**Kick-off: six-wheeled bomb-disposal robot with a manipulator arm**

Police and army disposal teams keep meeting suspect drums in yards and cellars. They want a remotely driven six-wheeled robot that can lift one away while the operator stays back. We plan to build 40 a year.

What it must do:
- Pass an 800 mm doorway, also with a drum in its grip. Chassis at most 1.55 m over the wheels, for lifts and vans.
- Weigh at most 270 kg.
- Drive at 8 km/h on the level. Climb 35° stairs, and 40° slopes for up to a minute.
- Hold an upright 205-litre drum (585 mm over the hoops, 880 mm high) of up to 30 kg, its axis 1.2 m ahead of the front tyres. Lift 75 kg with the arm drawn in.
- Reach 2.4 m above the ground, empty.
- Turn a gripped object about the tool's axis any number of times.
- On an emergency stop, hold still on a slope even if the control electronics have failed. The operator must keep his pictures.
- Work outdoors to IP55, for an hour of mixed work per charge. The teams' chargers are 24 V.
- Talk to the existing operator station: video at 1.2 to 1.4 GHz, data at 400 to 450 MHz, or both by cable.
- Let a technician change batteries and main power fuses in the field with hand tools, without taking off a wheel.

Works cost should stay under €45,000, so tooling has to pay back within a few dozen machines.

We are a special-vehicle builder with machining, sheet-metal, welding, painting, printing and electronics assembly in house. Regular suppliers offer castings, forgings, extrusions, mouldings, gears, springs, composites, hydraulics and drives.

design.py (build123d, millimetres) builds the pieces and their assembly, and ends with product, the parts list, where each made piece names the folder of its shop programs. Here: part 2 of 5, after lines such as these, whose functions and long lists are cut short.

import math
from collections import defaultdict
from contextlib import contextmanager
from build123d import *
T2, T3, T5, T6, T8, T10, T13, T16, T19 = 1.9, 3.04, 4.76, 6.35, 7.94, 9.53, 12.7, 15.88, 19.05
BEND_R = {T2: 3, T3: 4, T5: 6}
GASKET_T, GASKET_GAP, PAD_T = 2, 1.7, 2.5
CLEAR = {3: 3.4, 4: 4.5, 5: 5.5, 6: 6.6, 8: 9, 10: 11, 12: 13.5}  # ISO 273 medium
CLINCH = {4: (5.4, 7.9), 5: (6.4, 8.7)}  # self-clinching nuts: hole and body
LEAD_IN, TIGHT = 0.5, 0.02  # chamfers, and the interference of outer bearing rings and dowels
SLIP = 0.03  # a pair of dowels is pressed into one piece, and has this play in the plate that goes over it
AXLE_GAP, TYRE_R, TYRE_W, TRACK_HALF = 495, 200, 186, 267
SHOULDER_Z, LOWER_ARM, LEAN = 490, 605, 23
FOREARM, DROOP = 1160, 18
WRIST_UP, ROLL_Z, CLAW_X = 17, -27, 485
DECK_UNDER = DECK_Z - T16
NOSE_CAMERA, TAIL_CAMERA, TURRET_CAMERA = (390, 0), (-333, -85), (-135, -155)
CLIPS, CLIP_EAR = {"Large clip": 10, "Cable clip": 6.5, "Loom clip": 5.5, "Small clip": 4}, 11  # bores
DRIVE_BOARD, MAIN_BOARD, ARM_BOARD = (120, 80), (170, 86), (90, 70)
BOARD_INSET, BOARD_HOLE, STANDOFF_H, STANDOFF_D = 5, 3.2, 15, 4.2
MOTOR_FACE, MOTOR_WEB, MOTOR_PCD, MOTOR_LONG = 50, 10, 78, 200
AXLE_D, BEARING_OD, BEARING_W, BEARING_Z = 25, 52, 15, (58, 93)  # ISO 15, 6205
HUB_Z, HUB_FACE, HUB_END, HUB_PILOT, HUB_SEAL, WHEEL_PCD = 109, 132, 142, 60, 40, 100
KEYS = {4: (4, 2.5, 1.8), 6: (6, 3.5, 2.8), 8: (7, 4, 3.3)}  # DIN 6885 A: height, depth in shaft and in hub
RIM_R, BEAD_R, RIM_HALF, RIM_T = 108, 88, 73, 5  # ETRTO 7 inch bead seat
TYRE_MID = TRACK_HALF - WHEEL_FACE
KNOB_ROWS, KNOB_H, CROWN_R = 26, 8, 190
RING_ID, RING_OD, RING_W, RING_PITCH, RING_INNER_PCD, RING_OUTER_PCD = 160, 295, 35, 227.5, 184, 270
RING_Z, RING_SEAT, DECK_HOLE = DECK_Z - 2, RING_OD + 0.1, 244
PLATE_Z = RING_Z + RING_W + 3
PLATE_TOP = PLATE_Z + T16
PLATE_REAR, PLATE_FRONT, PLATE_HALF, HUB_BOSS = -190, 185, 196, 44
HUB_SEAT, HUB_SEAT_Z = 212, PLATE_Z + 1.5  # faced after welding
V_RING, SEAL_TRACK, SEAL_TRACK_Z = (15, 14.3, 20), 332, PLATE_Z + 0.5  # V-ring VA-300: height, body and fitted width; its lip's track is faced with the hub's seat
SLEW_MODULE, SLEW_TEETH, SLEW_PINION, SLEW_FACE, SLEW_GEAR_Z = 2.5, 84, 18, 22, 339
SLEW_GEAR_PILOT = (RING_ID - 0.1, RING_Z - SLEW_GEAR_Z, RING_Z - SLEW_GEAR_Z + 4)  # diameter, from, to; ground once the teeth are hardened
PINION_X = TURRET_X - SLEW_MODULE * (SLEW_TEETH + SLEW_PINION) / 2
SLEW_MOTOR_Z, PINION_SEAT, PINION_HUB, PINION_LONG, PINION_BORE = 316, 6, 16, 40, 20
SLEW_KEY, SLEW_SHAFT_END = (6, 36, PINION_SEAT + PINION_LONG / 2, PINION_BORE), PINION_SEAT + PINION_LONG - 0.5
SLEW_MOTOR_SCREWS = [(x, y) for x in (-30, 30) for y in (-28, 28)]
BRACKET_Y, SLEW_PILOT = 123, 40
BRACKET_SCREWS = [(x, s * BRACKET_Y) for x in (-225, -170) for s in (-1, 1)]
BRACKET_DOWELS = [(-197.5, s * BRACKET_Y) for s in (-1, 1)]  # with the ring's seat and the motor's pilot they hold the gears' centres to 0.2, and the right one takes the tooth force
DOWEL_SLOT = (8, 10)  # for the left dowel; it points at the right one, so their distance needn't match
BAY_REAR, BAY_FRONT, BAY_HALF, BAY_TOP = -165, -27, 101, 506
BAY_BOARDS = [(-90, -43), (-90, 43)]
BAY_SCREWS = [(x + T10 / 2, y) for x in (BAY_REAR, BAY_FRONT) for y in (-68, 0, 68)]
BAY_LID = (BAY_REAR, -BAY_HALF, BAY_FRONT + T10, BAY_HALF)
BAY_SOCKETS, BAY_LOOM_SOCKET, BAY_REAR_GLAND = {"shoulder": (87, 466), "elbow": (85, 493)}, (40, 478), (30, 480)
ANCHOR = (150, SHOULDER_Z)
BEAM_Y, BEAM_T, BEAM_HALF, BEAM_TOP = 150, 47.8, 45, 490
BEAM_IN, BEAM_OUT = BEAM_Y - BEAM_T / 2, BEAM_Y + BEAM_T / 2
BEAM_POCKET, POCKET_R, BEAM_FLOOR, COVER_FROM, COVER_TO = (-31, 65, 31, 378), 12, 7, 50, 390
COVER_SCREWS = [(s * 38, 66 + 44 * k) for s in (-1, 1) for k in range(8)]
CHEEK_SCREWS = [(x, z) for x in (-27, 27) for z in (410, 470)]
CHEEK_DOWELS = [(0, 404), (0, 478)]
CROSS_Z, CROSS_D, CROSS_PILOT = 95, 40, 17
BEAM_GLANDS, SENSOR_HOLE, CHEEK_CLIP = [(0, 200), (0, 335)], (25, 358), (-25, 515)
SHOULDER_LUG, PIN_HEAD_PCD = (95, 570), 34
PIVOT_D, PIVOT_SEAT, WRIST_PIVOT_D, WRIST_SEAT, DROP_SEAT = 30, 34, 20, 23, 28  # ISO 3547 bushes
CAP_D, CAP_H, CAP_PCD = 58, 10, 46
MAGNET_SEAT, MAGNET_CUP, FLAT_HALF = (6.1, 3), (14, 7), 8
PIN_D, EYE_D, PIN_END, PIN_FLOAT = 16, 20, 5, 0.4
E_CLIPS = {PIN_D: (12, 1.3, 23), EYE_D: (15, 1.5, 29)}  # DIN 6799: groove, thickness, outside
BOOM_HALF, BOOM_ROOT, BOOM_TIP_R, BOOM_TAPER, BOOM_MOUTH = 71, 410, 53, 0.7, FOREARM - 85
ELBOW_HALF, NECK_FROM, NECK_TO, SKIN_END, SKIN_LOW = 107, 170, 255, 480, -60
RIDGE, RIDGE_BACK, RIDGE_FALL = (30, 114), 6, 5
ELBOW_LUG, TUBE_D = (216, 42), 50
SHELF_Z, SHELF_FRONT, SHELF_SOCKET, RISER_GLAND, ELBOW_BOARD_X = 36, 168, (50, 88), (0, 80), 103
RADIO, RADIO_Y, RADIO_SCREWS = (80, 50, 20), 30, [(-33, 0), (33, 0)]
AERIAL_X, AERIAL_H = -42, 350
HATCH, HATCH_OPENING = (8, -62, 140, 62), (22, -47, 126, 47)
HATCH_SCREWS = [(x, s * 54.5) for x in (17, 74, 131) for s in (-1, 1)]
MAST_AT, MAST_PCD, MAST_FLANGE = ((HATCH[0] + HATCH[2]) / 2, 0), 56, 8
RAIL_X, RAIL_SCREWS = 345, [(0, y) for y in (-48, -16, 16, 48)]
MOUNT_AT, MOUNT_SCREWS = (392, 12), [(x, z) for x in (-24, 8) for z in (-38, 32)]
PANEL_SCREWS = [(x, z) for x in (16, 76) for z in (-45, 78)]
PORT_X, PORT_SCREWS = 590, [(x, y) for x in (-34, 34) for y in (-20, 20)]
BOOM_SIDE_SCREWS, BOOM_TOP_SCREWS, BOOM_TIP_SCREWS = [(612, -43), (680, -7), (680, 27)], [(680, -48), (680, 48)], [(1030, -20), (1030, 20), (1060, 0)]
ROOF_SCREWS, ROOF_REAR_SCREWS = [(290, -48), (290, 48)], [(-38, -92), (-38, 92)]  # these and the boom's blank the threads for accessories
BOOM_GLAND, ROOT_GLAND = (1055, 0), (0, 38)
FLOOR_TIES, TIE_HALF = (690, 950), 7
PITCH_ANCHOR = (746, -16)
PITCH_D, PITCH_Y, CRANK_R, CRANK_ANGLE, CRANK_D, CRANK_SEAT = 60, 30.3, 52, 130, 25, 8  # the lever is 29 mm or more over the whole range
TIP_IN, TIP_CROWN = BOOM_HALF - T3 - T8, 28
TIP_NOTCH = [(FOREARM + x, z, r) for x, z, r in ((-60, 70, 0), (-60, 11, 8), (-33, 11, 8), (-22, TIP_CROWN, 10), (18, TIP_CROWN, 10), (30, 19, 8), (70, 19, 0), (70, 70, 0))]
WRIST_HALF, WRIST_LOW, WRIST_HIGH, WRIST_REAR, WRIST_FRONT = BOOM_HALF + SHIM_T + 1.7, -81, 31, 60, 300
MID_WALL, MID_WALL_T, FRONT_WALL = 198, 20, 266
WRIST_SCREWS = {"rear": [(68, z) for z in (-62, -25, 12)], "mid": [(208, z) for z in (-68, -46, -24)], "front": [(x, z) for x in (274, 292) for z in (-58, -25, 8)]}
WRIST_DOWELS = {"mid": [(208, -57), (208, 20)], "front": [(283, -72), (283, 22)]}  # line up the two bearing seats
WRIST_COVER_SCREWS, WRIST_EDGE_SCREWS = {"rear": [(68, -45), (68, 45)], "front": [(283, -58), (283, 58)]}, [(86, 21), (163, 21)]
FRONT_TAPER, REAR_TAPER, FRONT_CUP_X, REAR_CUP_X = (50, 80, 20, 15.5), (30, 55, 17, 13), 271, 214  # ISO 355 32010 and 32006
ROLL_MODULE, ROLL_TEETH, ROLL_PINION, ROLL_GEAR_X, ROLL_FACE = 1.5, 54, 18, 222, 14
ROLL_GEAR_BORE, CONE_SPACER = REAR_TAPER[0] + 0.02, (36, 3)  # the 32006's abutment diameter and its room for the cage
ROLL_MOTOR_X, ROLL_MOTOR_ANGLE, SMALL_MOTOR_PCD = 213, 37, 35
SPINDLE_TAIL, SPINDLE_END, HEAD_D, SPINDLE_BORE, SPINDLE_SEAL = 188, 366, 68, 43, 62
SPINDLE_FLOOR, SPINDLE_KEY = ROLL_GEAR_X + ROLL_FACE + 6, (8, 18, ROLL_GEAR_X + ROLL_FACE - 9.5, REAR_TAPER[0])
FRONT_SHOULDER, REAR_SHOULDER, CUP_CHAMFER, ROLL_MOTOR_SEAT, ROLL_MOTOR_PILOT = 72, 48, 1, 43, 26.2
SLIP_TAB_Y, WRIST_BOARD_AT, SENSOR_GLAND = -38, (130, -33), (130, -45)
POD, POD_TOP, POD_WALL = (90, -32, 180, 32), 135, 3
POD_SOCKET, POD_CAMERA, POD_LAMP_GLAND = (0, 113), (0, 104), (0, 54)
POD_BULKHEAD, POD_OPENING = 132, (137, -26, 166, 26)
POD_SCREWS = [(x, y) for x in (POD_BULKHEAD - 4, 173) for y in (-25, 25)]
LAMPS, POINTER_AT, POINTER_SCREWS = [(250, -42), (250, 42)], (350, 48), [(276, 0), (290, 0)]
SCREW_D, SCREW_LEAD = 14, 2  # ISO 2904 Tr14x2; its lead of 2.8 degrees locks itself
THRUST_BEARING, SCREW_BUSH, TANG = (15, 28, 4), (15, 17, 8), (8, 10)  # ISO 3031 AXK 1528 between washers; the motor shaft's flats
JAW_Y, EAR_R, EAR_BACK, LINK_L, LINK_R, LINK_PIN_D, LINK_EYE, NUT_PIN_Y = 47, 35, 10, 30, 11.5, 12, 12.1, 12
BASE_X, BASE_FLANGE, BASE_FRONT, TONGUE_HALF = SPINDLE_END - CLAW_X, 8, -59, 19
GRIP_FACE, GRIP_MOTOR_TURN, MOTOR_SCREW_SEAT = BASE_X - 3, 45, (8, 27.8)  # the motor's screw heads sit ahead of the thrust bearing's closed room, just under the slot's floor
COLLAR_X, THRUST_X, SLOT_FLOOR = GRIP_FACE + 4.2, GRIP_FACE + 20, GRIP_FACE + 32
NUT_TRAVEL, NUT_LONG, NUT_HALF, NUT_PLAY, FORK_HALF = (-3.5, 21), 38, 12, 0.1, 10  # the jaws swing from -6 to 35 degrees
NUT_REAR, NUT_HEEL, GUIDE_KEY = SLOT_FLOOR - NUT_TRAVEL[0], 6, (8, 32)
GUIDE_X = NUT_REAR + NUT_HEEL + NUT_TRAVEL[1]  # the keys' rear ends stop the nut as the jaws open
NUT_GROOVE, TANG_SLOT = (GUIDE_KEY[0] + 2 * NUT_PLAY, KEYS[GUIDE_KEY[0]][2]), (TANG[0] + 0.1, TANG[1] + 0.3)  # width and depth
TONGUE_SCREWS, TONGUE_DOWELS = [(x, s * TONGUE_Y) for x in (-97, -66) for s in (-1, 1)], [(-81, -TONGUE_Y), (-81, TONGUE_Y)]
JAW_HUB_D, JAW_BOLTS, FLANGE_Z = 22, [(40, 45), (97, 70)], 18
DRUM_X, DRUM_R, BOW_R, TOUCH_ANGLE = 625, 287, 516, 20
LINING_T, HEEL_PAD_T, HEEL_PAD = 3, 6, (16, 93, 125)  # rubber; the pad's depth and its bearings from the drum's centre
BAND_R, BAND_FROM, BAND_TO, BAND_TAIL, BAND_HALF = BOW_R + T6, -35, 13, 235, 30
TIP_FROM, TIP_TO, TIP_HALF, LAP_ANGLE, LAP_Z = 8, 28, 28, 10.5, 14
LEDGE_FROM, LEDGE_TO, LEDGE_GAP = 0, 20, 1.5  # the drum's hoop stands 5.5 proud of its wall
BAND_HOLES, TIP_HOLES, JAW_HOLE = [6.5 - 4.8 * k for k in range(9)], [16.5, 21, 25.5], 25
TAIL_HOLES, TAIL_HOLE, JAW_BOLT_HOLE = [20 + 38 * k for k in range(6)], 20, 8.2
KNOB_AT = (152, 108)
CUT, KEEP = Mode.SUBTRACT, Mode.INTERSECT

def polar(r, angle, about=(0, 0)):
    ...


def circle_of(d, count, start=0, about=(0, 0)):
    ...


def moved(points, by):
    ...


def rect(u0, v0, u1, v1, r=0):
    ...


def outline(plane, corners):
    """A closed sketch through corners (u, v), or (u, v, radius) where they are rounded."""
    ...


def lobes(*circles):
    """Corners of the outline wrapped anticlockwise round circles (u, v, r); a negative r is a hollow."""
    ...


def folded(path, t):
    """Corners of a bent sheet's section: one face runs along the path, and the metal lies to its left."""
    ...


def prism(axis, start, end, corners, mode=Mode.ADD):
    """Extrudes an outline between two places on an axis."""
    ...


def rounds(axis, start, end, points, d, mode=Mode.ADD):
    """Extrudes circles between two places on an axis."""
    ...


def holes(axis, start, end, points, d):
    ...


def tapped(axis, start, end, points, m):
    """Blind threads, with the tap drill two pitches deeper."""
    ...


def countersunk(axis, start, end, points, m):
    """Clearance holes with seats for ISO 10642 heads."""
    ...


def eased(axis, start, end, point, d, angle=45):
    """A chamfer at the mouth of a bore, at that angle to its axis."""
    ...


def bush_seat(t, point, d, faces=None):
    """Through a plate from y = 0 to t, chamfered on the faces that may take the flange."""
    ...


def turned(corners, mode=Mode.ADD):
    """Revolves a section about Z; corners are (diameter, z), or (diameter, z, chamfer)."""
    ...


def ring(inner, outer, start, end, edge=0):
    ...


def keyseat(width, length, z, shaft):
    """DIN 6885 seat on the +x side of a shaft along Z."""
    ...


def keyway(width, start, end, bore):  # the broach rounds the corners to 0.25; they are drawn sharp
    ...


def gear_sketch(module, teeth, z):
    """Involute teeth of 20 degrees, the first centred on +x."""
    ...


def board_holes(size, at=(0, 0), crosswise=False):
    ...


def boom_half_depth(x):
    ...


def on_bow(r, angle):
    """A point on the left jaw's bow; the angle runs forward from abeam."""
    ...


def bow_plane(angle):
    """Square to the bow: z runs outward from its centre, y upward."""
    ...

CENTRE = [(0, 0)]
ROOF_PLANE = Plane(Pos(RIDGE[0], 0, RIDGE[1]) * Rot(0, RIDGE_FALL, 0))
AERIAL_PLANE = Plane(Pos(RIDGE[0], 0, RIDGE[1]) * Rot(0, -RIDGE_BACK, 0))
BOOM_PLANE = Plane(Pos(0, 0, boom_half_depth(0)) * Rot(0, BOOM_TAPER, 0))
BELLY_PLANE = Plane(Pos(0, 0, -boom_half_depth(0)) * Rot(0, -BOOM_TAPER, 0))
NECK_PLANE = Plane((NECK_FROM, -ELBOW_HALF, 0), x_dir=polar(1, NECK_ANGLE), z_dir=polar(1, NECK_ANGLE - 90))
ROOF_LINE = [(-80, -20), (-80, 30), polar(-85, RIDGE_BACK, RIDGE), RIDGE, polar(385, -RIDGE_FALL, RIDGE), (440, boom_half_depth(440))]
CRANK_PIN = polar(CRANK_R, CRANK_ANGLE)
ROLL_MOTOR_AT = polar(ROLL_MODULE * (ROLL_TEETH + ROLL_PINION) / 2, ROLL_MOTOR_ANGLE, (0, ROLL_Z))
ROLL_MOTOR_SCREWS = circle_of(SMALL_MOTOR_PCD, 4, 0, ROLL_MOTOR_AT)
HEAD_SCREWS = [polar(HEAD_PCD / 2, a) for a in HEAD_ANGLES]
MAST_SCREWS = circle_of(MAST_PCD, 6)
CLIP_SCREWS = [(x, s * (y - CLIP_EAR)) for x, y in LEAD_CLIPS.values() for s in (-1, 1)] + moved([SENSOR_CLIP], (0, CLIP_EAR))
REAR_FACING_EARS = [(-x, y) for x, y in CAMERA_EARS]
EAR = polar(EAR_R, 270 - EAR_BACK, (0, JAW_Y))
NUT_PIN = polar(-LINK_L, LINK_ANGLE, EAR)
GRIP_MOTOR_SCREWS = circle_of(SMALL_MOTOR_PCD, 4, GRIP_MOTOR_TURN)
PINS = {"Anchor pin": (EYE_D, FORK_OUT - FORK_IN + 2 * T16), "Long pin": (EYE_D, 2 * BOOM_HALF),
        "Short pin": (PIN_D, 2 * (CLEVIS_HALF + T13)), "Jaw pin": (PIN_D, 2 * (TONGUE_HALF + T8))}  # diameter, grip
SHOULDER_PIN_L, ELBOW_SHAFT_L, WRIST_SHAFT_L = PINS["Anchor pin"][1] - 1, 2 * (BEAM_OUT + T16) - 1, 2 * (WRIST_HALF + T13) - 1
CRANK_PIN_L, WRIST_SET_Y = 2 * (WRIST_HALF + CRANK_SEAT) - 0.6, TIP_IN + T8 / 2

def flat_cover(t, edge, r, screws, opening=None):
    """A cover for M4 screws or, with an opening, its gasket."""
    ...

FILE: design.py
def make_hub():
    bore, pilot, flange = AXLE_D + 0.03, HUB_PILOT - 0.2, HUB_FACE - 11
    with BuildPart() as hub:
        turned([(bore, HUB_Z, LEAD_IN), (HUB_SEAL, HUB_Z, 0.3), (HUB_SEAL, flange), (120, flange, LEAD_IN), (120, HUB_FACE, LEAD_IN), (pilot, HUB_FACE), (pilot, HUB_END, 1), (bore, HUB_END, LEAD_IN)])
        holes("z", flange, HUB_FACE, circle_of(WHEEL_PCD, 4, 45), 10)
        keyway(8, HUB_Z, HUB_END, AXLE_D)
    return hub.part


# ---------------------------------------------------------------- turret

def make_slew_gear(stock=0):
    """stock is what the lathe leaves on the pilot for grinding."""
    pilot, top, end = SLEW_GEAR_PILOT
    with BuildPart() as gear:
        extrude(gear_sketch(SLEW_MODULE, SLEW_TEETH, 0), SLEW_FACE)
        turned([(0, SLEW_FACE), (202, SLEW_FACE), (202, top, LEAD_IN), (pilot + 2 * stock, top), (pilot + 2 * stock, end, LEAD_IN + stock), (0, end)])
        holes("z", 0, end, CENTRE, 152)
        holes("z", 0, top, circle_of(RING_INNER_PCD, 6), CLEAR[10])
    return gear.part


def make_slew_pinion():
    with BuildPart() as pinion:
        extrude(gear_sketch(SLEW_MODULE, SLEW_PINION, PINION_HUB), PINION_LONG - PINION_HUB)
        rounds("z", 0, PINION_HUB, CENTRE, 36)
        holes("z", 0, PINION_LONG, CENTRE, PINION_BORE)
        keyway(6, 0, PINION_LONG, PINION_BORE)
    return pinion.part


def make_slew_bracket():
    flange, (width, length) = DECK_UNDER - T5, DOWEL_SLOT
    right, (x, y) = BRACKET_DOWELS
    with BuildPart() as bracket:
        prism("x", -240, -125, folded([(-135, flange), (-107, flange), (-107, SLEW_MOTOR_Z), (107, SLEW_MOTOR_Z), (107, flange), (135, flange)], T5))
        holes("z", flange, DECK_UNDER, BRACKET_SCREWS, CLEAR[8])
        holes("z", SLEW_MOTOR_Z, flange, moved(SLEW_MOTOR_SCREWS, (PINION_X, 0)), CLEAR[8])
        holes("z", flange, DECK_UNDER, [right], width)
        prism("z", flange, DECK_UNDER, rect(x - width / 2, y - length / 2, x + width / 2, y + length / 2, width / 2), CUT)
        holes("z", SLEW_MOTOR_Z, flange, [(PINION_X, 0)], SLEW_PILOT)
    return bracket.part


def make_turret_hub():
    pilot, boss = RING_ID - 0.1, HUB_BOSS - 0.4
    t, top = (z - RING_Z - RING_W for z in (HUB_SEAT_Z, PLATE_TOP))
    with BuildPart() as hub:
        turned([(32, -5, 3), (pilot, -5, LEAD_IN), (pilot, 0), (HUB_SEAT - 2, 0), (HUB_SEAT - 2, t), (boss, t), (boss, top, LEAD_IN), (20, top), (20, top - 8), (32, top - 8)])
        holes("z", 0, t, circle_of(RING_INNER_PCD, 12), CLEAR[10])
    return hub.part


def make_turret_plate():
    edge = [(PLATE_REAR, 140, 20), (PLATE_REAR + 30, PLATE_HALF, 20), (PLATE_FRONT, PLATE_HALF, 6)]
    with BuildPart() as plate:
        prism("z", PLATE_Z, PLATE_TOP, edge + [(x, -y, r) for x, y, r in edge[::-1]])
        holes("z", PLATE_Z, PLATE_TOP, CENTRE, HUB_BOSS)
        holes("z", PLATE_Z, HUB_SEAT_Z, CENTRE, HUB_SEAT)
        holes("z", PLATE_Z, SEAL_TRACK_Z, CENTRE, SEAL_TRACK)
        holes("z", PLATE_Z, PLATE_TOP, circle_of(RING_INNER_PCD, 12), CLEAR[10])
        tapped("z", PLATE_TOP, PLATE_TOP - 8, [p for at in BAY_BOARDS for p in board_holes(DRIVE_BOARD, at)], 3)
        tapped("z", PLATE_TOP, PLATE_TOP - 9, moved(REAR_FACING_EARS, TURRET_CAMERA) + CLIP_SCREWS, 4)
    return plate.part


def make_turret_cheek():
    with BuildPart() as cheek:
        prism("y", 0, T16, lobes((-75, PLATE_TOP, 0), (176, PLATE_TOP, 0), (*ANCHOR, 22), (90, 560, -60), (0, SHOULDER_Z, 42)))
        bush_seat(T16, (0, SHOULDER_Z), PIVOT_SEAT)
        holes("y", 0, T16, [ANCHOR], EYE_D)
        holes("y", 0, T16, circle_of(CAP_PCD, 3, 90, (0, SHOULDER_Z)), 4)
    return cheek.part


def make_anchor_lug():
    with BuildPart() as lug:
        prism("y", 0, T13, lobes((112, PLATE_TOP, 0), (176, PLATE_TOP, 0), (*ANCHOR, 22)))
        holes("y", 0, T13, [ANCHOR], EYE_D)
    return lug.part


def bay_wall():
    prism("x", 0, T10, rect(-BAY_HALF, PLATE_TOP, BAY_HALF, BAY_TOP))
    tapped("z", BAY_TOP, BAY_TOP - 9, [(T10 / 2, y) for _, y in BAY_SCREWS[:3]], 4)


def both_sides(point):
    return [(-point[0], point[1]), point]


def make_bay_front():
    with BuildPart() as wall:
        bay_wall()
        holes("x", 0, T10, [p for at in BAY_SOCKETS.values() for p in both_sides(at)] + [BAY_LOOM_SOCKET], 16)
        holes("x", 0, T10, both_sides(BAY_LOOM_SOCKET)[:1], 20)
    return wall.part


def make_bay_rear():
    with BuildPart() as wall:
        bay_wall()
        holes("x", 0, T10, both_sides(BAY_REAR_GLAND), 12)
    return wall.part


def make_bay_side():
    with BuildPart() as wall:
        prism("y", 0, T5, rect(BAY_REAR + T10, PLATE_TOP, BAY_FRONT, BAY_TOP))
    return wall.part


def make_bay_cover():
    return flat_cover(T5, BAY_LID, 2, BAY_SCREWS)


def make_bay_gasket():
    return flat_cover(GASKET_T, BAY_LID, 2, BAY_SCREWS, (BAY_REAR + T10, 6 - BAY_HALF, BAY_FRONT, BAY_HALF - 6))


# ---------------------------------------------------------------- lower arm

def beam(front):
    """The inner face lies on y = 0 and the pocket opens toward +y."""
    ledge = BEAM_T - T5
    prism("y", 0, BEAM_T, [(-BEAM_HALF, -BEAM_HALF, BEAM_HALF), (BEAM_HALF, -BEAM_HALF, BEAM_HALF), (BEAM_HALF, BEAM_TOP, 3), (-BEAM_HALF, BEAM_TOP, 3)])
    prism("y", ledge, BEAM_T, rect(-BEAM_HALF, COVER_FROM, BEAM_HALF, COVER_TO), CUT)
    prism("y", BEAM_FLOOR, BEAM_T, rect(*BEAM_POCKET, POCKET_R), CUT)
    holes("y", 0, BEAM_T, CENTRE, PIVOT_D)
    holes("y", 0, BEAM_FLOOR, [(0, CROSS_Z)], CROSS_PILOT)
    holes("y", 0, BEAM_T, CHEEK_SCREWS, CLEAR[10])
    holes("y", 0, BEAM_T, CHEEK_DOWELS, 8 - TIGHT)
    holes("x", front * BEAM_HALF, 0, [(BEAM_T / 2, 0)], 8)  # set screw
    tapped("y", ledge, ledge - 13, COVER_SCREWS, 5)


def make_right_beam():
    with BuildPart() as right:
        beam(-1)
    return right.part


def make_left_beam():
    with BuildPart() as left:
        beam(1)
        holes("y", 0, BEAM_FLOOR, BEAM_GLANDS, 16)
        holes("x", -BEAM_HALF, 0, [SENSOR_HOLE], 12)
    return left.part


def make_beam_cover():
    with BuildPart() as cover:
        prism("y", 0, T5, rect(-BEAM_HALF, COVER_FROM + 0.5, BEAM_HALF, COVER_TO - 0.5, 2))
        countersunk("y", T5, 0, COVER_SCREWS, 5)
    return cover.part


def make_cross_bar():
    pilot, end = CROSS_PILOT - 0.1, BEAM_IN + 5
    with BuildPart() as bar:
        turned([(0, -end), (pilot, -end, LEAD_IN), (pilot, -BEAM_IN), (CROSS_D, -BEAM_IN, LEAD_IN), (CROSS_D, BEAM_IN, LEAD_IN), (pilot, BEAM_IN), (pilot, end, LEAD_IN), (0, end)])
        for side in (-1, 1):
            tapped("z", side * end, side * (end - 29), CENTRE, 12)
    return bar.part


def elbow_cheek(screw_hole):
    prism("y", 0, T16, lobes((3 - BEAM_HALF, COVER_TO + 4, 3), (BEAM_HALF - 3, COVER_TO + 4, 3), (BEAM_HALF + 60, 480, -60), (*SHOULDER_LUG, 26), (0, LOWER_ARM, 36), (20 - BEAM_HALF, BEAM_TOP, 20)))
    bush_seat(T16, (0, LOWER_ARM), PIVOT_SEAT)
    holes("y", 0, T16, [SHOULDER_LUG], EYE_D)
    holes("y", 0, T16, CHEEK_SCREWS, screw_hole)
    holes("y", 0, T16, CHEEK_DOWELS, 8)


def make_outer_cheek():
    with BuildPart() as cheek:
        elbow_cheek(CLEAR[10])
        holes("y", 0, T16, circle_of(CAP_PCD, 3, 90, (0, LOWER_ARM)) + circle_of(PIN_HEAD_PCD, 2, 90, SHOULDER_LUG), 4)
        holes("y", 0, T16, moved([CHEEK_CLIP], (CLIP_EAR, 0)), 4)
    return cheek.part


def make_inner_cheek():
    with BuildPart() as cheek:
        elbow_cheek(10)
    return cheek.part


def pivot_pin(d, length, flats, seat=MAGNET_SEAT):
    """Fixed in the inner link by set screws on its flats; the +z end takes the sensor's magnet."""
    with BuildPart() as pin:
        turned([(0, -length / 2), (d - 0.05, -length / 2, 1), (d - 0.05, length / 2, 1), (0, length / 2)])
        holes("z", length / 2, length / 2 - seat[1], CENTRE, seat[0])
        for z in flats:
            prism("x", d / 2 - 1, d, rect(-d, z - FLAT_HALF, d, z + FLAT_HALF), CUT)
    return pin.part


def make_shoulder_pin():
    return pivot_pin(PIVOT_D, SHOULDER_PIN_L, [0])


def make_elbow_shaft():
    return pivot_pin(PIVOT_D, ELBOW_SHAFT_L, [0])


def make_wrist_shaft():
    return pivot_pin(WRIST_PIVOT_D, WRIST_SHAFT_L, [-WRIST_SET_Y, WRIST_SET_Y], MAGNET_CUP)


def make_magnet_cup():
    """Keeps the magnet 4 mm from the wrist shaft's steel."""
    (bore, deep), d, length = MAGNET_SEAT, MAGNET_CUP[0] - 0.1, MAGNET_CUP[1]
    with BuildPart() as cup:
        turned([(0, -length), (d, -length, LEAD_IN), (d, 0), (bore, 0), (bore, -deep), (0, -deep)])
    return cup.part


def make_pivot_cap():
    with BuildPart() as cap:
        turned([(0, 0), (CAP_D, 0, 0.3), (CAP_D, 4, 1), (36, 4), (36, CAP_H - 2, 2), (0, CAP_H - 2)])
        holes("z", 0, 4, circle_of(CAP_PCD, 3, 90), CLEAR[4])
    return cap.part


def clevis_pin(size, grip):
    d, groove, end, (root, t, _) = size - 0.05, grip / 2 + PIN_FLOAT, grip / 2 + PIN_END, E_CLIPS[size]
    half = [(d, groove), (root, groove), (root, groove + t + 0.05), (d, groove + t + 0.05), (d, end, 0.8), (0, end)]
    with BuildPart() as pin:
        turned([(c[0], -c[1], *c[2:]) for c in half[::-1]] + half)
    return pin.part


def make_anchor_pin():
    return clevis_pin(*PINS["Anchor pin"])


def make_rod_pin():
    d, length = EYE_D - 0.05, BEAM_T + 2 * T16 - 0.5
    with BuildPart() as pin:
        turned([(0, -length), (d, -length, 0.8), (d, 0), (44, 0), (44, 3, LEAD_IN), (0, 3)])
        holes("z", 0, 3, circle_of(PIN_HEAD_PCD, 2, 90), CLEAR[4])
    return pin.part


def make_long_pin():
    return clevis_pin(*PINS["Long pin"])


def make_short_pin():
    return clevis_pin(*PINS["Short pin"])


def make_jaw_pin():
    return clevis_pin(*PINS["Jaw pin"])


# ---------------------------------------------------------------- forearm

def make_boom():
    root = boom_half_depth(BOOM_ROOT)
    lengthwise = Plane(BOOM_PLANE.origin, x_dir=(0, 1, 0), z_dir=BOOM_PLANE.x_dir)
    drop = BEND_R[T3] + T3 + 2
    with BuildPart() as boom:
        prism(lengthwise, BOOM_ROOT, FOREARM + 60, folded([(BOOM_HALF, -130), (BOOM_HALF, 0), (-BOOM_HALF, 0), (-BOOM_HALF, -130)], T3))
        prism(BOOM_PLANE, -drop, 1, rect(BOOM_MOUTH, -80, FOREARM + 70, 80), CUT)  # the rods' way out
        prism("y", -80, 80, lobes((BOOM_ROOT - 5, root + 20, 0), (BOOM_ROOT - 5, -boom_half_depth(BOOM_ROOT - 5), 0), (FOREARM, 0, BOOM_TIP_R)), KEEP)
        prism("y", -80, 80, TIP_NOTCH, CUT)  # the crank pin swings here
        holes("y", -80, 80, [(FOREARM, 0)], WRIST_PIVOT_D + 1)
        holes("y", -80, 80, [PITCH_ANCHOR], 30.2)
        holes(BOOM_PLANE, -T3, 0, [BOOM_GLAND], 16.3)
        holes(BOOM_PLANE, -T3, 0, [(PORT_X, 0)], 50)
        holes(BOOM_PLANE, -T3, 0, moved(PORT_SCREWS, (PORT_X, 0)) + BOOM_TOP_SCREWS, CLINCH[4][0])
        holes("y", -80, 80, BOOM_SIDE_SCREWS, CLINCH[4][0])
        holes("y", -80, 80, BOOM_TIP_SCREWS, CLEAR[4])
    return boom.part


def make_boom_floor():
    with BuildPart() as floor:
        prism(BELLY_PLANE, 0, T3, rect(BOOM_ROOT - 1, T3 - BOOM_HALF, FOREARM - 70, BOOM_HALF - T3))
        holes(BELLY_PLANE, 0, T3, [(BOOM_ROOT + 16, 0)], 8)  # drain
        holes(BELLY_PLANE, 0, T3, [(x, s * TIE_HALF) for x in FLOOR_TIES for s in (-1, 1)], 6)  # for the loom's ties
    return floor.part


def make_boom_bulkhead():
    half, low = BOOM_HALF - T3 - 0.1, T3 + 0.2 - 2 * boom_half_depth(BOOM_ROOT)
    with BuildPart() as wall:
        prism("x", 0, T5, [(-half, low), (half, low), (half, -T3 - 0.1, 4), (-half, -T3 - 0.1, 4)])
        holes("x", 0, T5, [(ROOT_GLAND[0], ROOT_GLAND[1] - boom_half_depth(BOOM_ROOT))], 16)
    return wall.part


def make_boom_tip():
    """Doubles the boom's side where that is notched, and carries the wrist shaft; the pitch actuators slide out between the pair."""
    with BuildPart() as tip:
        prism("y", 0, T8, [(FOREARM - 150, -44, 10), (FOREARM + 47, -44, 44), (FOREARM + 47, 41, 41), (FOREARM - 150, 41, 10)])
        prism("y", 0, T8, TIP_NOTCH, CUT)
        holes("y", 0, T8, [(FOREARM, 0)], WRIST_PIVOT_D)
        holes("z", 0, TIP_CROWN, [(FOREARM, T8 / 2)], 5)
        holes("y", 0, T8, BOOM_TIP_SCREWS, 4)
    return tip.part


def make_anchor_boss():
    """Welded through the boom's side, flush with its outer face."""
    length = BOOM_HALF - PITCH_Y - PITCH_D / 2 - 0.4
    with BuildPart() as boss:
        turned([(EYE_D, 0, LEAD_IN), (30, 0, 0.3), (30, -T3), (48, -T3), (48, -length, 1), (EYE_D, -length, LEAD_IN)])
    return boss.part


def make_spar():
    end = BOOM_ROOT - 1.6
    with BuildPart() as spar:
        prism("y", 0, T13, [(-36, -36, 30), (120, -50, 40), (end, -58), (end, 58), (190, 72, 12), (SHELF_FRONT + 4, SHELF_Z, 4), (-36, SHELF_Z, 12)])
        holes("y", 0, T13, CENTRE, TUBE_D + 0.3)
        holes("y", 0, T13, [ELBOW_LUG], EYE_D)
        holes("y", 0, T13, [(75, -4), (145, -7), (250, -12), (320, 0)], 46)
        holes("y", 0, T13, moved(MOUNT_SCREWS, MOUNT_AT), 6)
    return spar.part


def make_elbow_tube():
    with BuildPart() as tube:
        turned([(PIVOT_D, -ELBOW_HALF, 1), (TUBE_D, -ELBOW_HALF, LEAD_IN), (TUBE_D, ELBOW_HALF, LEAD_IN), (PIVOT_D, ELBOW_HALF, 1)])
        holes("y", 0, -TUBE_D, CENTRE, 8)
    return tube.part


def skin_plan():
    return [(-90, -ELBOW_HALF), (NECK_FROM, -ELBOW_HALF), (NECK_TO, -BOOM_HALF - T3), (SKIN_END, -BOOM_HALF - T3)]


def make_right_skin():
    with BuildPart() as skin:
        prism("z", SKIN_LOW, 130, folded(skin_plan(), T3))
        prism("y", -120, 0, [*folded(ROOF_LINE, T3)[:len(ROOF_LINE)], (SKIN_END, 30, 6), (SKIN_END, SKIN_LOW, 6), (-45, SKIN_LOW, 10)], KEEP)
        holes("y", -120, 0, CENTRE, TUBE_D + 0.3)
        holes("y", -120, 0, moved(MOUNT_SCREWS, MOUNT_AT), 7)
        holes(NECK_PLANE, -T3, 0, PANEL_SCREWS, CLINCH[4][0])
        prism(NECK_PLANE, -T3, 0, rect(24, 0, 72, 66, 10), CUT)  # the rod pin's way in
    return skin.part


def make_left_skin():
    with BuildPart() as skin:
        add(make_right_skin())
        mirror(about=Plane.XZ, mode=Mode.REPLACE)
    return skin.part


def make_elbow_roof():
    plan = folded(skin_plan(), T3)[:4]
    with BuildPart() as roof:
        prism("y", -ELBOW_HALF, ELBOW_HALF, folded(ROOF_LINE, T3))
        prism("z", SKIN_LOW, 130, plan + [(x, -y, r) for x, y, r in plan[::-1]], KEEP)
        prism(ROOF_PLANE, 0, T3, rect(*HATCH_OPENING, 6), CUT)
        holes(ROOF_PLANE, 0, T3, HATCH_SCREWS + ROOF_SCREWS, CLINCH[4][0])
        holes(AERIAL_PLANE, 0, T3, ROOF_REAR_SCREWS, CLINCH[4][0])
        holes(ROOF_PLANE, 0, T3, moved(RAIL_SCREWS, (RAIL_X, 0)), CLEAR[6])
        holes(AERIAL_PLANE, 0, T3, [(AERIAL_X, 0)], 20.3)
    return roof.part


def make_shelf():
    half = ELBOW_HALF - T3 - 0.1
    top = RIDGE[1] - (SHELF_FRONT - RIDGE[0]) * math.tan(math.radians(RIDGE_FALL)) - 0.1
    with BuildPart() as shelf:
        prism("y", -half, half, folded([(-76.5, SHELF_Z), (SHELF_FRONT, SHELF_Z), (SHELF_FRONT, top)], T3))
        holes("z", SHELF_Z, SHELF_Z + T3, board_holes(ARM_BOARD, (ELBOW_BOARD_X, 0)), STANDOFF_D)
        holes("z", SHELF_Z, SHELF_Z + T3, [p for s in (-1, 1) for p in moved(RADIO_SCREWS, (0, s * RADIO_Y))], CLEAR[4])
        holes("z", SHELF_Z, SHELF_Z + T3, [SHELF_SOCKET], 16.3)
        holes("x", SHELF_FRONT - T3, SHELF_FRONT, [RISER_GLAND], 16.3)
    return shelf.part


def make_elbow_hatch():
    with BuildPart() as hatch:
        prism("z", 0, T8, rect(*HATCH, 10))
        holes("z", 0, T8, HATCH_SCREWS, CLEAR[4])
        holes("z", 0, T8, moved(MAST_SCREWS, MAST_AT), 4)
    return hatch.part


def make_elbow_gasket():
    return flat_cover(GASKET_T, HATCH, 10, HATCH_SCREWS, HATCH_OPENING)


def make_mast_foot():
    with BuildPart() as foot:
        turned([(8, 0), (70, 0, LEAD_IN), (70, MAST_FLANGE, 2), (44, MAST_FLANGE), (44, 18, 2), (8, 18)])
        holes("z", 0, MAST_FLANGE, MAST_SCREWS, CLEAR[4])
    return foot.part


def make_neck_panel():
    with BuildPart() as panel:
        prism("z", 0, T2, rect(4, -56, 88, 90, 4))
        holes("z", 0, T2, PANEL_SCREWS, CLEAR[4])
    return panel.part


def make_port_cover():
    with BuildPart() as cover:
        prism("z", 0, T8, rect(-48, -34, 48, 34, 22))
        holes("z", 0, T8, PORT_SCREWS, CLEAR[4])
    return cover.part


def make_top_rail():
    with BuildPart() as rail:
        prism("z", 0, T16, rect(-20, -72, 20, 72, 6))
        holes("z", 0, T16, RAIL_SCREWS, CLEAR[6])
    return rail.part


def make_tool_mount():
    with BuildPart() as mount:
        prism("y", 0, T19, [(x, z, 8) for x, z in ((-25, -72), (35, -72), (55, -45), (55, 45), (35, 72), (-25, 72), (-48, 35), (-48, -35))])
        holes("y", 0, T19, MOUNT_SCREWS, CLEAR[6])
        holes("y", 0, T19, [(8, -4)], 10)
        holes("y", 0, T19, [(36, -30), (36, 30)], 12)
    return mount.part

# ---------------------------------------------------------------- wrist

def wrist_cheek(inner):
    """The cheeks are the pitch cranks; inner is the y of the face toward the boom."""
    prism("y", 0, T13, [(WRIST_FRONT, WRIST_LOW - T3, 6), (WRIST_FRONT, WRIST_HIGH + T3, 6), (62, WRIST_HIGH + T3, 10), (22, 86, 12), (-18, 86, 12), (-92, -4, 20), (-48, WRIST_LOW - T3, 12)])
    bush_seat(T13, (0, 0), WRIST_SEAT, [inner])
    holes("y", inner - CRANK_SEAT, inner + CRANK_SEAT, [CRANK_PIN], CRANK_D)
    holes("y", 0, T13, circle_of(CAP_PCD, 3, 90) + WRIST_EDGE_SCREWS, 4)
    holes("y", 0, T13, sum(WRIST_DOWELS.values(), []), 6 + SLIP)
    holes("y", 0, T13, sum(WRIST_SCREWS.values(), []), CLEAR[6])


def make_right_wrist_cheek():
    with BuildPart() as cheek:
        wrist_cheek(T13)
    return cheek.part


def make_left_wrist_cheek():
    with BuildPart() as cheek:
        wrist_cheek(0)
        holes("y", 0, T13, [SENSOR_GLAND], 12)
    return cheek.part


def wrist_wall(name, start, end):
    prism("x", start, end, rect(-WRIST_HALF, WRIST_LOW, WRIST_HALF, WRIST_HIGH))
    for side in (-1, 1):
        tapped("y", side * WRIST_HALF, side * (WRIST_HALF - 14), WRIST_SCREWS[name], 6)
        if name in WRIST_DOWELS:
            holes("y", side * WRIST_HALF, side * (WRIST_HALF - 10), WRIST_DOWELS[name], 6 - TIGHT)
    if name in WRIST_COVER_SCREWS:
        tapped("z", WRIST_HIGH, WRIST_HIGH - 9, WRIST_COVER_SCREWS[name], 4)
        tapped("z", WRIST_LOW, WRIST_LOW + 9, WRIST_COVER_SCREWS[name], 4)


def make_wrist_rear_wall():
    with BuildPart() as wall:
        wrist_wall("rear", WRIST_REAR, WRIST_REAR + T16)
    return wall.part


def make_wrist_mid_wall():
    end = MID_WALL + MID_WALL_T
    with BuildPart() as wall:
        wrist_wall("mid", MID_WALL, end)
        holes("x", MID_WALL, REAR_CUP_X, [(0, ROLL_Z)], REAR_TAPER[1] - TIGHT)
        eased("x", MID_WALL, MID_WALL + CUP_CHAMFER, (0, ROLL_Z), REAR_TAPER[1] - TIGHT)
        holes("x", MID_WALL, end, [(0, ROLL_Z)], REAR_SHOULDER)
        holes("x", MID_WALL, ROLL_MOTOR_X, [ROLL_MOTOR_AT], ROLL_MOTOR_SEAT)
        holes("x", MID_WALL, end, [ROLL_MOTOR_AT], ROLL_MOTOR_PILOT)
        holes("x", MID_WALL, end, ROLL_MOTOR_SCREWS, CLEAR[4])
        tapped("x", MID_WALL, MID_WALL + 10, [(SLIP_TAB_Y, ROLL_Z)], 4)
    return wall.part


def make_wrist_front_wall():
    with BuildPart() as wall:
        wrist_wall("front", FRONT_WALL, WRIST_FRONT)
        holes("x", FRONT_CUP_X, WRIST_FRONT, [(0, ROLL_Z)], FRONT_TAPER[1] - TIGHT)
        eased("x", WRIST_FRONT, WRIST_FRONT - CUP_CHAMFER, (0, ROLL_Z), FRONT_TAPER[1] - TIGHT)
        holes("x", FRONT_WALL, WRIST_FRONT, [(0, ROLL_Z)], FRONT_SHOULDER)
        tapped("z", WRIST_HIGH, WRIST_HIGH - 9, POINTER_SCREWS, 4)
    return wall.part


def make_crank_pin():
    d, end = CRANK_D - 0.05, CRANK_PIN_L / 2
    with BuildPart() as pin:
        turned([(0, -end), (d, -end, 0.8), (d, end, 0.8), (0, end)])
    return pin.part


def make_wrist_floor():
    with BuildPart() as floor:
        prism("z", 0, T3, rect(WRIST_REAR, 0.2 - WRIST_HALF, WRIST_FRONT, WRIST_HALF - 0.2, 1))
        holes("z", 0, T3, sum(WRIST_COVER_SCREWS.values(), []), CLEAR[4])
        holes("z", 0, T3, board_holes(ARM_BOARD, WRIST_BOARD_AT), STANDOFF_D)
    return floor.part


def make_wrist_lid():
    top = WRIST_HIGH + T3
    with BuildPart() as lid:
        prism("y", 0.2 - WRIST_HALF, WRIST_HALF - 0.2, folded([(-14, 81), (18, 81), (56, WRIST_HIGH), (WRIST_FRONT, WRIST_HIGH)], T3))
        holes("z", WRIST_HIGH, top, sum(WRIST_COVER_SCREWS.values(), []) + POINTER_SCREWS, CLEAR[4])
        holes("z", WRIST_HIGH, top, POD_SCREWS, 4)
        holes("z", WRIST_HIGH, top, LAMPS, CLEAR[6])
        prism("z", WRIST_HIGH, top, rect(*POD_OPENING, 8), CUT)
    return lid.part


def make_camera_pod():
    low = WRIST_HIGH + T3
    rear, right, front, left = POD
    with BuildPart() as pod:
        prism("y", right, left, [(WRIST_REAR, low), (front, low), (front, POD_TOP), (rear, POD_TOP)])
        prism("z", low, POD_TOP - 4, rect(WRIST_REAR, right + POD_WALL, POD_BULKHEAD, left - POD_WALL), CUT)  # the roof and two fins guard the plug
        prism("z", low, POD_TOP - 4, rect(POD_BULKHEAD + POD_WALL, right + POD_WALL, front - POD_WALL, left - POD_WALL, 3), CUT)
        for x, y in POD_SCREWS:
            prism("z", low, POD_TOP - 2, rect(x - 6, y - 6, x + 6, y + 6, 1.5))
        holes("z", low, low + 13, POD_SCREWS, 2.8)
        holes("x", POD_BULKHEAD, POD_BULKHEAD + POD_WALL, [POD_SOCKET], 16.5)
        holes("x", front - POD_WALL, front, [POD_CAMERA], 20.5)
        holes("x", front - POD_WALL, front, [POD_LAMP_GLAND], 12.5)
    return pod.part


def make_pointer_bracket():
    low = WRIST_HIGH + T3
    with BuildPart() as bracket:
        prism("y", -11, 11, folded([(268, low), (305, low), (325, POINTER_AT[1]), (POINTER_AT[0] + 12, POINTER_AT[1])], T3))
        holes("z", low, low + T3, POINTER_SCREWS, CLEAR[4])
        holes("z", low, 60, [(POINTER_AT[0], 0)], CLEAR[6])
    return bracket.part


def make_spindle():
    tail, seat = REAR_TAPER[0], FRONT_TAPER[0] + TIGHT
    step, shoulder, thread = ROLL_GEAR_X + ROLL_FACE, FRONT_CUP_X + FRONT_TAPER[2], SPINDLE_TAIL + 9
    with BuildPart() as spindle:
        turned([(12, SPINDLE_TAIL), (tail, SPINDLE_TAIL, 1), (tail, thread), (27.5, thread), (27.5, thread + 3), (tail, thread + 3), (tail, step), (seat, step, 1), (seat, shoulder),
                (SPINDLE_SEAL, shoulder, LEAD_IN), (SPINDLE_SEAL, WRIST_FRONT + 2), (HEAD_D, WRIST_FRONT + 2, 1), (HEAD_D, SPINDLE_END, LEAD_IN),
                (SPINDLE_BORE, SPINDLE_END, LEAD_IN), (SPINDLE_BORE, SPINDLE_FLOOR), (12, SPINDLE_FLOOR)])
        keyseat(*SPINDLE_KEY)
        tapped("z", SPINDLE_END, SPINDLE_END - 10, HEAD_SCREWS, 5)
    return spindle.part


def make_roll_gear():
    hub = REAR_CUP_X + CONE_SPACER[1] - ROLL_GEAR_X
    with BuildPart() as gear:
        extrude(gear_sketch(ROLL_MODULE, ROLL_TEETH, 0), ROLL_FACE)
        rounds("z", hub, 0, CENTRE, 42)
        holes("z", hub, ROLL_FACE, CENTRE, ROLL_GEAR_BORE)
        keyway(8, hub, ROLL_FACE, REAR_TAPER[0])
    return gear.part


def make_cone_spacer():
    """The nut clamps rear cone, spacer and roll gear against the spindle's step; the spacer is lapped at fitting until the tapers have no play."""
    outside, length = CONE_SPACER
    with BuildPart() as spacer:
        ring(REAR_TAPER[0] + 0.1, outside, 0, length, 0.3)
    return spacer.part


def make_roll_pinion():
    with BuildPart() as pinion:
        extrude(gear_sketch(ROLL_MODULE, ROLL_PINION, 0), ROLL_FACE)
        rounds("z", ROLL_FACE, ROLL_FACE + 10, CENTRE, 22)
        holes("z", 0, ROLL_FACE + 10, CENTRE, 12)
        keyway(4, 0, ROLL_FACE + 10, 12)
        holes("x", 0, -11, [(0, ROLL_FACE + 5)], 4)
    return pinion.part


# ---------------------------------------------------------------- claw

def claw_base_blank():
    spigot, recess, floor = SPINDLE_BORE - 0.05, THRUST_BEARING[1] + 0.1, THRUST_X + THRUST_BEARING[2]
    with BuildPart() as blank:
        turned([(recess, GRIP_FACE, 0.3), (spigot, GRIP_FACE, LEAD_IN), (spigot, BASE_X), (HEAD_D, BASE_X, LEAD_IN), (HEAD_D, BASE_FRONT, 1),
                (SCREW_BUSH[1], BASE_FRONT), (SCREW_BUSH[1], floor, LEAD_IN), (recess, floor)])
    return blank.part


def make_claw_base():
    """Its axis is Z, and its flats face +y and -y. The nut slides between its two prongs."""
    with BuildPart() as base:
        add(claw_base_blank())
        prism("z", SLOT_FLOOR, BASE_FRONT, rect(-NUT_HALF - NUT_PLAY, -HEAD_D, NUT_HALF + NUT_PLAY, HEAD_D), CUT)
        for side in (-1, 1):
            prism("y", side * TONGUE_HALF, side * HEAD_D, rect(-HEAD_D, BASE_X + BASE_FLANGE, HEAD_D, BASE_FRONT), CUT)
            tapped("y", side * TONGUE_HALF, side * (TONGUE_HALF - 10), [(y, x) for x, y in TONGUE_SCREWS], 6)
            holes("y", side * TONGUE_HALF, side * (TONGUE_HALF - 11), [(y, x) for x, y in TONGUE_DOWELS], 8 - TIGHT)
        holes("z", BASE_X, BASE_X + BASE_FLANGE, HEAD_SCREWS, CLEAR[5])
        holes("z", GRIP_FACE, BASE_FRONT, GRIP_MOTOR_SCREWS, CLEAR[4])
        holes("z", GRIP_FACE + MOTOR_SCREW_SEAT[1], BASE_FRONT, GRIP_MOTOR_SCREWS, MOTOR_SCREW_SEAT[0])
    return base.part


def make_claw_plate():
    """Its inner face lies on z = 0."""
    rear, (width, length) = BASE_X + BASE_FLANGE + 7, GUIDE_KEY
    half = [(0, JAW_Y, 21), (-42, 45, -16), (rear + 4, 25, 4)]
    with BuildPart() as plate:
        prism("z", 0, T8, lobes(*half, *[(x, -y, r) for x, y, r in half[::-1]]))
        prism("z", 0, KEYS[width][1], rect(GUIDE_X, -width / 2, GUIDE_X + length, width / 2, width / 2), CUT)
        holes("z", 0, T8, [(0, -JAW_Y), (0, JAW_Y)], PIN_D)
        holes("z", 0, T8, TONGUE_SCREWS, CLEAR[6])
        holes("z", 0, T8, TONGUE_DOWELS, 8 + SLIP)
    return plate.part


def make_lead_screw():
    collar, journal, neck, slot = THRUST_BEARING[1] - 0.5, SCREW_BUSH[0] - 0.04, SCREW_D - SCREW_LEAD - 0.6, TANG_SLOT[0] / 2
    with BuildPart() as shaft:
        turned([(0, COLLAR_X), (collar, COLLAR_X, LEAD_IN), (collar, THRUST_X, 0.3), (journal, THRUST_X), (journal, SLOT_FLOOR, 0.3), (neck, SLOT_FLOOR), (neck, SLOT_FLOOR + 4),
                (SCREW_D, SLOT_FLOOR + 4), (SCREW_D, SLOT_FLOOR + NUT_LONG, 1), (0, SLOT_FLOOR + NUT_LONG)])
        prism("z", COLLAR_X, COLLAR_X + TANG_SLOT[1], rect(-collar, -slot, collar, slot), CUT)
    return shaft.part


def nut_outline():
    x, wide = NUT_PIN[0], NUT_PIN_Y + LINK_R
    edge = [(x + LINK_R, wide, 11), (x - 4, wide, 8), (x - 16, NUT_HALF, 10), (NUT_REAR, NUT_HALF, 1)]
    return edge + [(u, -v, r) for u, v, r in edge[::-1]]


def make_grip_nut():
    half, groove = TONGUE_HALF - NUT_PLAY, NUT_GROOVE[0] / 2
    with BuildPart() as nut:
        prism("z", -half, half, nut_outline())
        prism("z", -FORK_HALF, FORK_HALF, rect(NUT_REAR + NUT_LONG, -JAW_Y, 0, JAW_Y), CUT)
        for side in (-1, 1):
            prism("z", side * half, side * (half - NUT_GROOVE[1]), rect(NUT_REAR + NUT_HEEL, -groove, 0, groove, groove), CUT)
        holes("x", NUT_REAR, NUT_REAR + NUT_LONG, CENTRE, SCREW_D)
        holes("z", -half, half, [(NUT_PIN[0], -NUT_PIN_Y), NUT_PIN], LINK_PIN_D - TIGHT)
    return nut.part


def make_grip_link():
    half = FORK_HALF - 0.3
    with BuildPart() as link:
        prism("z", -half, half, rect(-LINK_R, -LINK_R, LINK_L + LINK_R, LINK_R, LINK_R))
        holes("z", -half, half, [(0, 0), (LINK_L, 0)], LINK_EYE)
    return link.part


def make_jaw_hub():
    """The jaw's bearing. Its ends stand proud of the fingers, so their thickness takes nothing from the end play."""
    end, spigot = TONGUE_HALF - 0.15, JAW_HUB_D + TIGHT
    half = [(30, FORK_HALF), (spigot, FORK_HALF), (spigot, end, LEAD_IN), (PIN_D, end, 0.3)]
    with BuildPart() as hub:
        turned([(c[0], -c[1], *c[2:]) for c in half[::-1]] + half)
    return hub.part


def make_finger():
    with BuildPart() as finger:
        prism("z", 0, T8, lobes((0, JAW_Y, 20), (*EAR, LINK_R), (*JAW_BOLTS[1], 15)))
        holes("z", 0, T8, [(0, JAW_Y)], JAW_HUB_D)
        holes("z", 0, T8, [EAR], LINK_PIN_D - TIGHT)
        holes("z", 0, T8, JAW_BOLTS, JAW_BOLT_HOLE)
    return finger.part


def make_finger_spacer():
    with BuildPart() as spacer:
        ring(8.5, 20, -FORK_HALF, FORK_HALF)
    return spacer.part


def bow(r, start, end, half, t=T6):
    """A strip rolled to the jaw's bow."""
    section = Plane(on_bow(0, 0), x_dir=polar(1, 90 - end), z_dir=polar(1, -end))
    revolve(outline(section, rect(r, -half, r + t, half)), Axis(on_bow(0, 0), (0, 0, 1)), end - start)


def make_jaw_band():
    tail, root = bow_plane(BAND_FROM), FLANGE_Z + T3
    with BuildPart() as band:
        bow(BAND_R, BAND_FROM, BAND_TO, BAND_HALF)
        prism(tail, BAND_R, BAND_R + T6, [(0, -BAND_HALF), (BAND_TAIL, -root), (BAND_TAIL, root), (0, BAND_HALF)])
        holes(tail, BAND_R, BAND_R + T6, [(x, 0) for x in TAIL_HOLES], TAIL_HOLE)
        for angle in BAND_HOLES:
            holes(bow_plane(angle), BOW_R, BAND_R + 10, CENTRE, JAW_HOLE)
        holes(bow_plane(LAP_ANGLE), BOW_R, BAND_R + 10, [(0, -LAP_Z), (0, LAP_Z)], CLEAR[6])
    return band.part


def make_hoop_ledge():
    """Welded on the band's upper edge, it carries the drum's hoop; its front end stands free above the jaw tip."""
    with BuildPart() as ledge:
        bow(BAND_R - 41, LEDGE_FROM, LEDGE_TO, T6 / 2, 45)
        holes("z", -T6, T6, [(DRUM_X, 0)], 2 * (DRUM_R + LEDGE_GAP))
    return ledge.part


def make_jaw_tip():
    with BuildPart() as tip:
        bow(BOW_R, TIP_FROM, TIP_TO, TIP_HALF)
        for angle in TIP_HOLES:
            holes(bow_plane(angle), BOW_R - 5, BAND_R + 5, CENTRE, JAW_HOLE)
        holes(bow_plane(LAP_ANGLE), BOW_R - 5, BAND_R + 5, [(0, -LAP_Z), (0, LAP_Z)], 6)
    return tip.part


def make_tip_lining():
    with BuildPart() as lining:
        bow(BOW_R - LINING_T, TIP_FROM, TIP_TO, TIP_HALF, LINING_T)
        for angle in TIP_HOLES:
            holes(bow_plane(angle), BOW_R - 8, BAND_R, CENTRE, JAW_HOLE)
    return lining.part


def make_heel_pad():
    """Glued to a flange's inner face, it stands proud of the edge and bears on the drum."""
    depth, start, end = HEEL_PAD
    section = Plane((DRUM_X, 0, 0), x_dir=polar(1, start), z_dir=polar(1, start - 90))
    with BuildPart() as pad:
        revolve(outline(section, rect(DRUM_R, 0, DRUM_R + depth, HEEL_PAD_T)), Axis((DRUM_X, 0, 0), (0, 0, 1)), end - start)
    return pad.part


def make_jaw_flange():
    def on_tail(back, inward):
        return polar(-back, -BAND_FROM, on_bow(BAND_R - inward, BAND_FROM))

    end = TIP_FROM - 0.2
    with BuildPart() as flange:
        with BuildSketch():
            with BuildLine():
                Polyline(on_bow(BAND_R, BAND_FROM), on_tail(BAND_TAIL + 30, 0), (26, 58), (26, 28), (104, 45), on_bow(BAND_R - 66, BAND_FROM))
                ThreePointArc(*[on_bow(BAND_R - 66, a) for a in (BAND_FROM, -15, end)])
                Line(on_bow(BAND_R - 66, end), on_bow(BAND_R, end))
                ThreePointArc(*[on_bow(BAND_R, a) for a in (end, -15, BAND_FROM)])
            make_face()
            with Locations((DRUM_X, 0)):
                Circle(DRUM_R + LINING_T, mode=CUT)
            for place, angle in [(on_tail(back, 33), -BAND_FROM) for back in (75, 10)] + [(on_bow(BAND_R - 33, a), -a) for a in (-28, -20)]:
                with Locations(place):
                    SlotOverall(44, 22, rotation=angle, mode=CUT)
        extrude(amount=T3)
        holes("z", 0, T3, JAW_BOLTS, JAW_BOLT_HOLE)
        holes("z", 0, T3, [KNOB_AT], CLEAR[6])
    return flange.part


# ---------------------------------------------------------------- bought units

def make_tyre():
    half, crown = TYRE_W / 2, TYRE_R - KNOB_H
    shoulder = polar(CROWN_R, 25, (crown - CROWN_R, 0))
    with BuildPart() as tyre:
        with BuildSketch(Plane.XZ):
            with BuildLine():
                for s in (-1, 1):
                    ThreePointArc((shoulder[0], s * shoulder[1]), (145, s * half), (RIM_R, s * RIM_HALF))
                    Polyline((RIM_R, s * RIM_HALF), (BEAD_R, s * RIM_HALF), (BEAD_R, s * (RIM_HALF - 10)), (RIM_R + 4, s * (RIM_HALF - 8)))
                    ThreePointArc((RIM_R + 4, s * (RIM_HALF - 8)), (145, s * (half - 7)), (shoulder[0] - 6, s * (shoulder[1] - 4)))
                ThreePointArc(shoulder, (crown, 0), (shoulder[0], -shoulder[1]))
                ThreePointArc((shoulder[0] - 6, shoulder[1] - 4), (crown - 7, 0), (shoulder[0] - 6, 4 - shoulder[1]))
            make_face()
        revolve(axis=Axis.Z)
        knobs = [Rot(0, 0, 180 * k / KNOB_ROWS) * Pos(crown - CROWN_R, 0, 0) * Rot(0, lean, 0) * Pos(CROWN_R, 0, 0)
                 for k in range(2 * KNOB_ROWS) for lean in ((-15, 0, 15) if k % 2 else (-22.5, -7.5, 7.5, 22.5))]
        with Locations(*knobs):
            Box(2 * KNOB_H, 17, 28)
    return tyre.part


def make_rim():
    disc, lip, well = HUB_FACE - TYRE_MID, RIM_HALF + 4, BEAD_R - 9
    half = [(well, 30, 3), (BEAD_R, 48, 3), (BEAD_R, RIM_HALF), (RIM_R, RIM_HALF), (RIM_R, lip, 2), (BEAD_R - 4, lip, 8), (BEAD_R - 4, 49, 5), (well - 4, 31, 5)]
    with BuildPart() as rim:
        revolve(outline(Plane.XZ, half + [(c[0], -c[1], *c[2:]) for c in half[::-1]]), Axis.Z)
        ring(HUB_PILOT, 2 * well - 4, disc, disc + RIM_T)
        holes("z", disc, disc + RIM_T, circle_of(WHEEL_PCD, 4, 45), CLEAR[10])
        rounds(Plane((0, well, 37), z_dir=(0, -0.6, 0.8)), 0, 26, CENTRE, 8)  # valve
    return rim.part


def make_wheel_motor():
    with BuildPart() as motor:
        turned([(0, -MOTOR_LONG), (72, -MOTOR_LONG, 3), (72, -172), (82, -172), (82, -68), (90, -68, 2), (90, 0, 1), (51.95, 0), (51.95, 3), (38.2, 3), (38.2, -36), (0, -36)])
        holes("z", 0, -13, circle_of(MOTOR_PCD, 4, 45), 6)
    return motor.part


def make_wheel_motor_output():
    with BuildPart() as sleeve:
        ring(AXLE_D, 38.1, -35.9, 2)
        keyway(8, -36, 2, AXLE_D)
    return sleeve.part


def make_slew_motor():
    with BuildPart() as motor:
        prism("z", -74, 0, rect(-50, -48, 50, 84, 14))
        rounds("x", 50, 175, [(52, -38)], 64)
        rounds("z", 0, 4, CENTRE, SLEW_PILOT - 0.03)
        rounds("z", -92, -74, CENTRE, 40)  # multi-turn encoder
        holes("z", -40, 4, CENTRE, 25.1)
        holes("z", 0, -14, SLEW_MOTOR_SCREWS, 8)
    return motor.part


def make_slew_motor_shaft():
    seat = PINION_BORE - 0.02
    with BuildPart() as shaft:
        turned([(0, -39.9), (25, -39.9), (25, PINION_SEAT), (seat, PINION_SEAT), (seat, SLEW_SHAFT_END, LEAD_IN), (0, SLEW_SHAFT_END)])
        holes("z", SLEW_SHAFT_END, SLEW_SHAFT_END - 16, CENTRE, 6)
        keyseat(*SLEW_KEY)
    return shaft.part


def slewing_track(side):
    mid, v = RING_W / 2, 10
    return [(RING_PITCH + side * 0.5, 0), (RING_PITCH + side * 0.5, mid - v), (RING_PITCH + 2 * v + side * 0.05, mid), (RING_PITCH + side * 0.5, mid + v), (RING_PITCH + side * 0.5, RING_W)]


def make_slewing_outer_ring():
    with BuildPart() as race:
        turned(slewing_track(1) + [(RING_OD, RING_W, 1), (RING_OD, 0, LEAD_IN)])
        with Locations((0, 0, RING_W)):
            with PolarLocations(RING_OUTER_PCD / 2, 12, 15):
                CounterBoreHole(5.5, 8.75, 10.8)
    return race.part


def make_slewing_inner_ring():
    with BuildPart() as race:
        turned(slewing_track(-1) + [(RING_ID, RING_W, 1), (RING_ID, 0, 1)])
        holes("z", 0, RING_W, circle_of(RING_INNER_PCD, 12), 10)
    return race.part


def actuator_foot(width, tube, rod, eye=EYE_D, neck=34):
    """The rear eye on the origin, and the rod's bore along +z."""
    prism("y", -width / 2, width / 2, [(-17, -17, 17), (17, -17, 17), (17, neck), (-17, neck)])
    holes("y", -width, width, CENTRE, eye)
    holes("z", 60, tube, CENTRE, rod + 0.1)


def arm_actuator(tube, motor):
    with BuildPart() as case:
        prism("z", 30, tube - 12, rect(-24, -24, 24, 24, 8))
        prism("z", 30, motor, rect(26, -24, 64, 24, 10))  # the motor's cover
        prism("z", 30, motor - 2, rect(20, -19, 30, 19))
        prism("z", 28, 62, rect(-25, -25, 65, 25, 8))  # gear housing
        rounds("z", tube - 12, tube, CENTRE, 34)  # wiper
        rounds("y", -25.5, 25.5, [(-12, 45), (52, 45)], 7)  # its screws
        rounds("x", 64, 66.5, [(-11, 45), (11, 45)], 7)
        rounds("z", tube - 12, tube - 10, circle_of(48, 4, 45), 6)  # the end caps' screws
        rounds("z", motor, motor + 2, [(48, -13), (48, 13)], 6)
        for side in (-1, 1):  # the extrusions' grooves, and the seams of their end caps
            for start, end, top in ((-24, 24, tube - 22), (26, 64, motor - 10)):
                middle = (start + end) / 2
                prism("y", side * 23, side * 24, rect(middle - 1.5, 62, middle + 1.5, top), CUT)
                prism("y", side * 23, side * 24, rect(start, top, end, top + 1), CUT)
        actuator_foot(51, tube, 22)
    return case.part


def actuator_rod(d, length, width, eye=EYE_D):
    """Its eye lies on the origin."""
    with BuildPart() as rod:
        rounds("z", -length, -8, CENTRE, d)
        rounds("y", -width / 2, width / 2, CENTRE, eye + 16)
        holes("y", -width, width, CENTRE, eye)
    return rod.part


def make_shoulder_actuator():
    return arm_actuator(400, 355)


def make_shoulder_rod():
    return actuator_rod(22, 390, BEAM_T - 0.5)
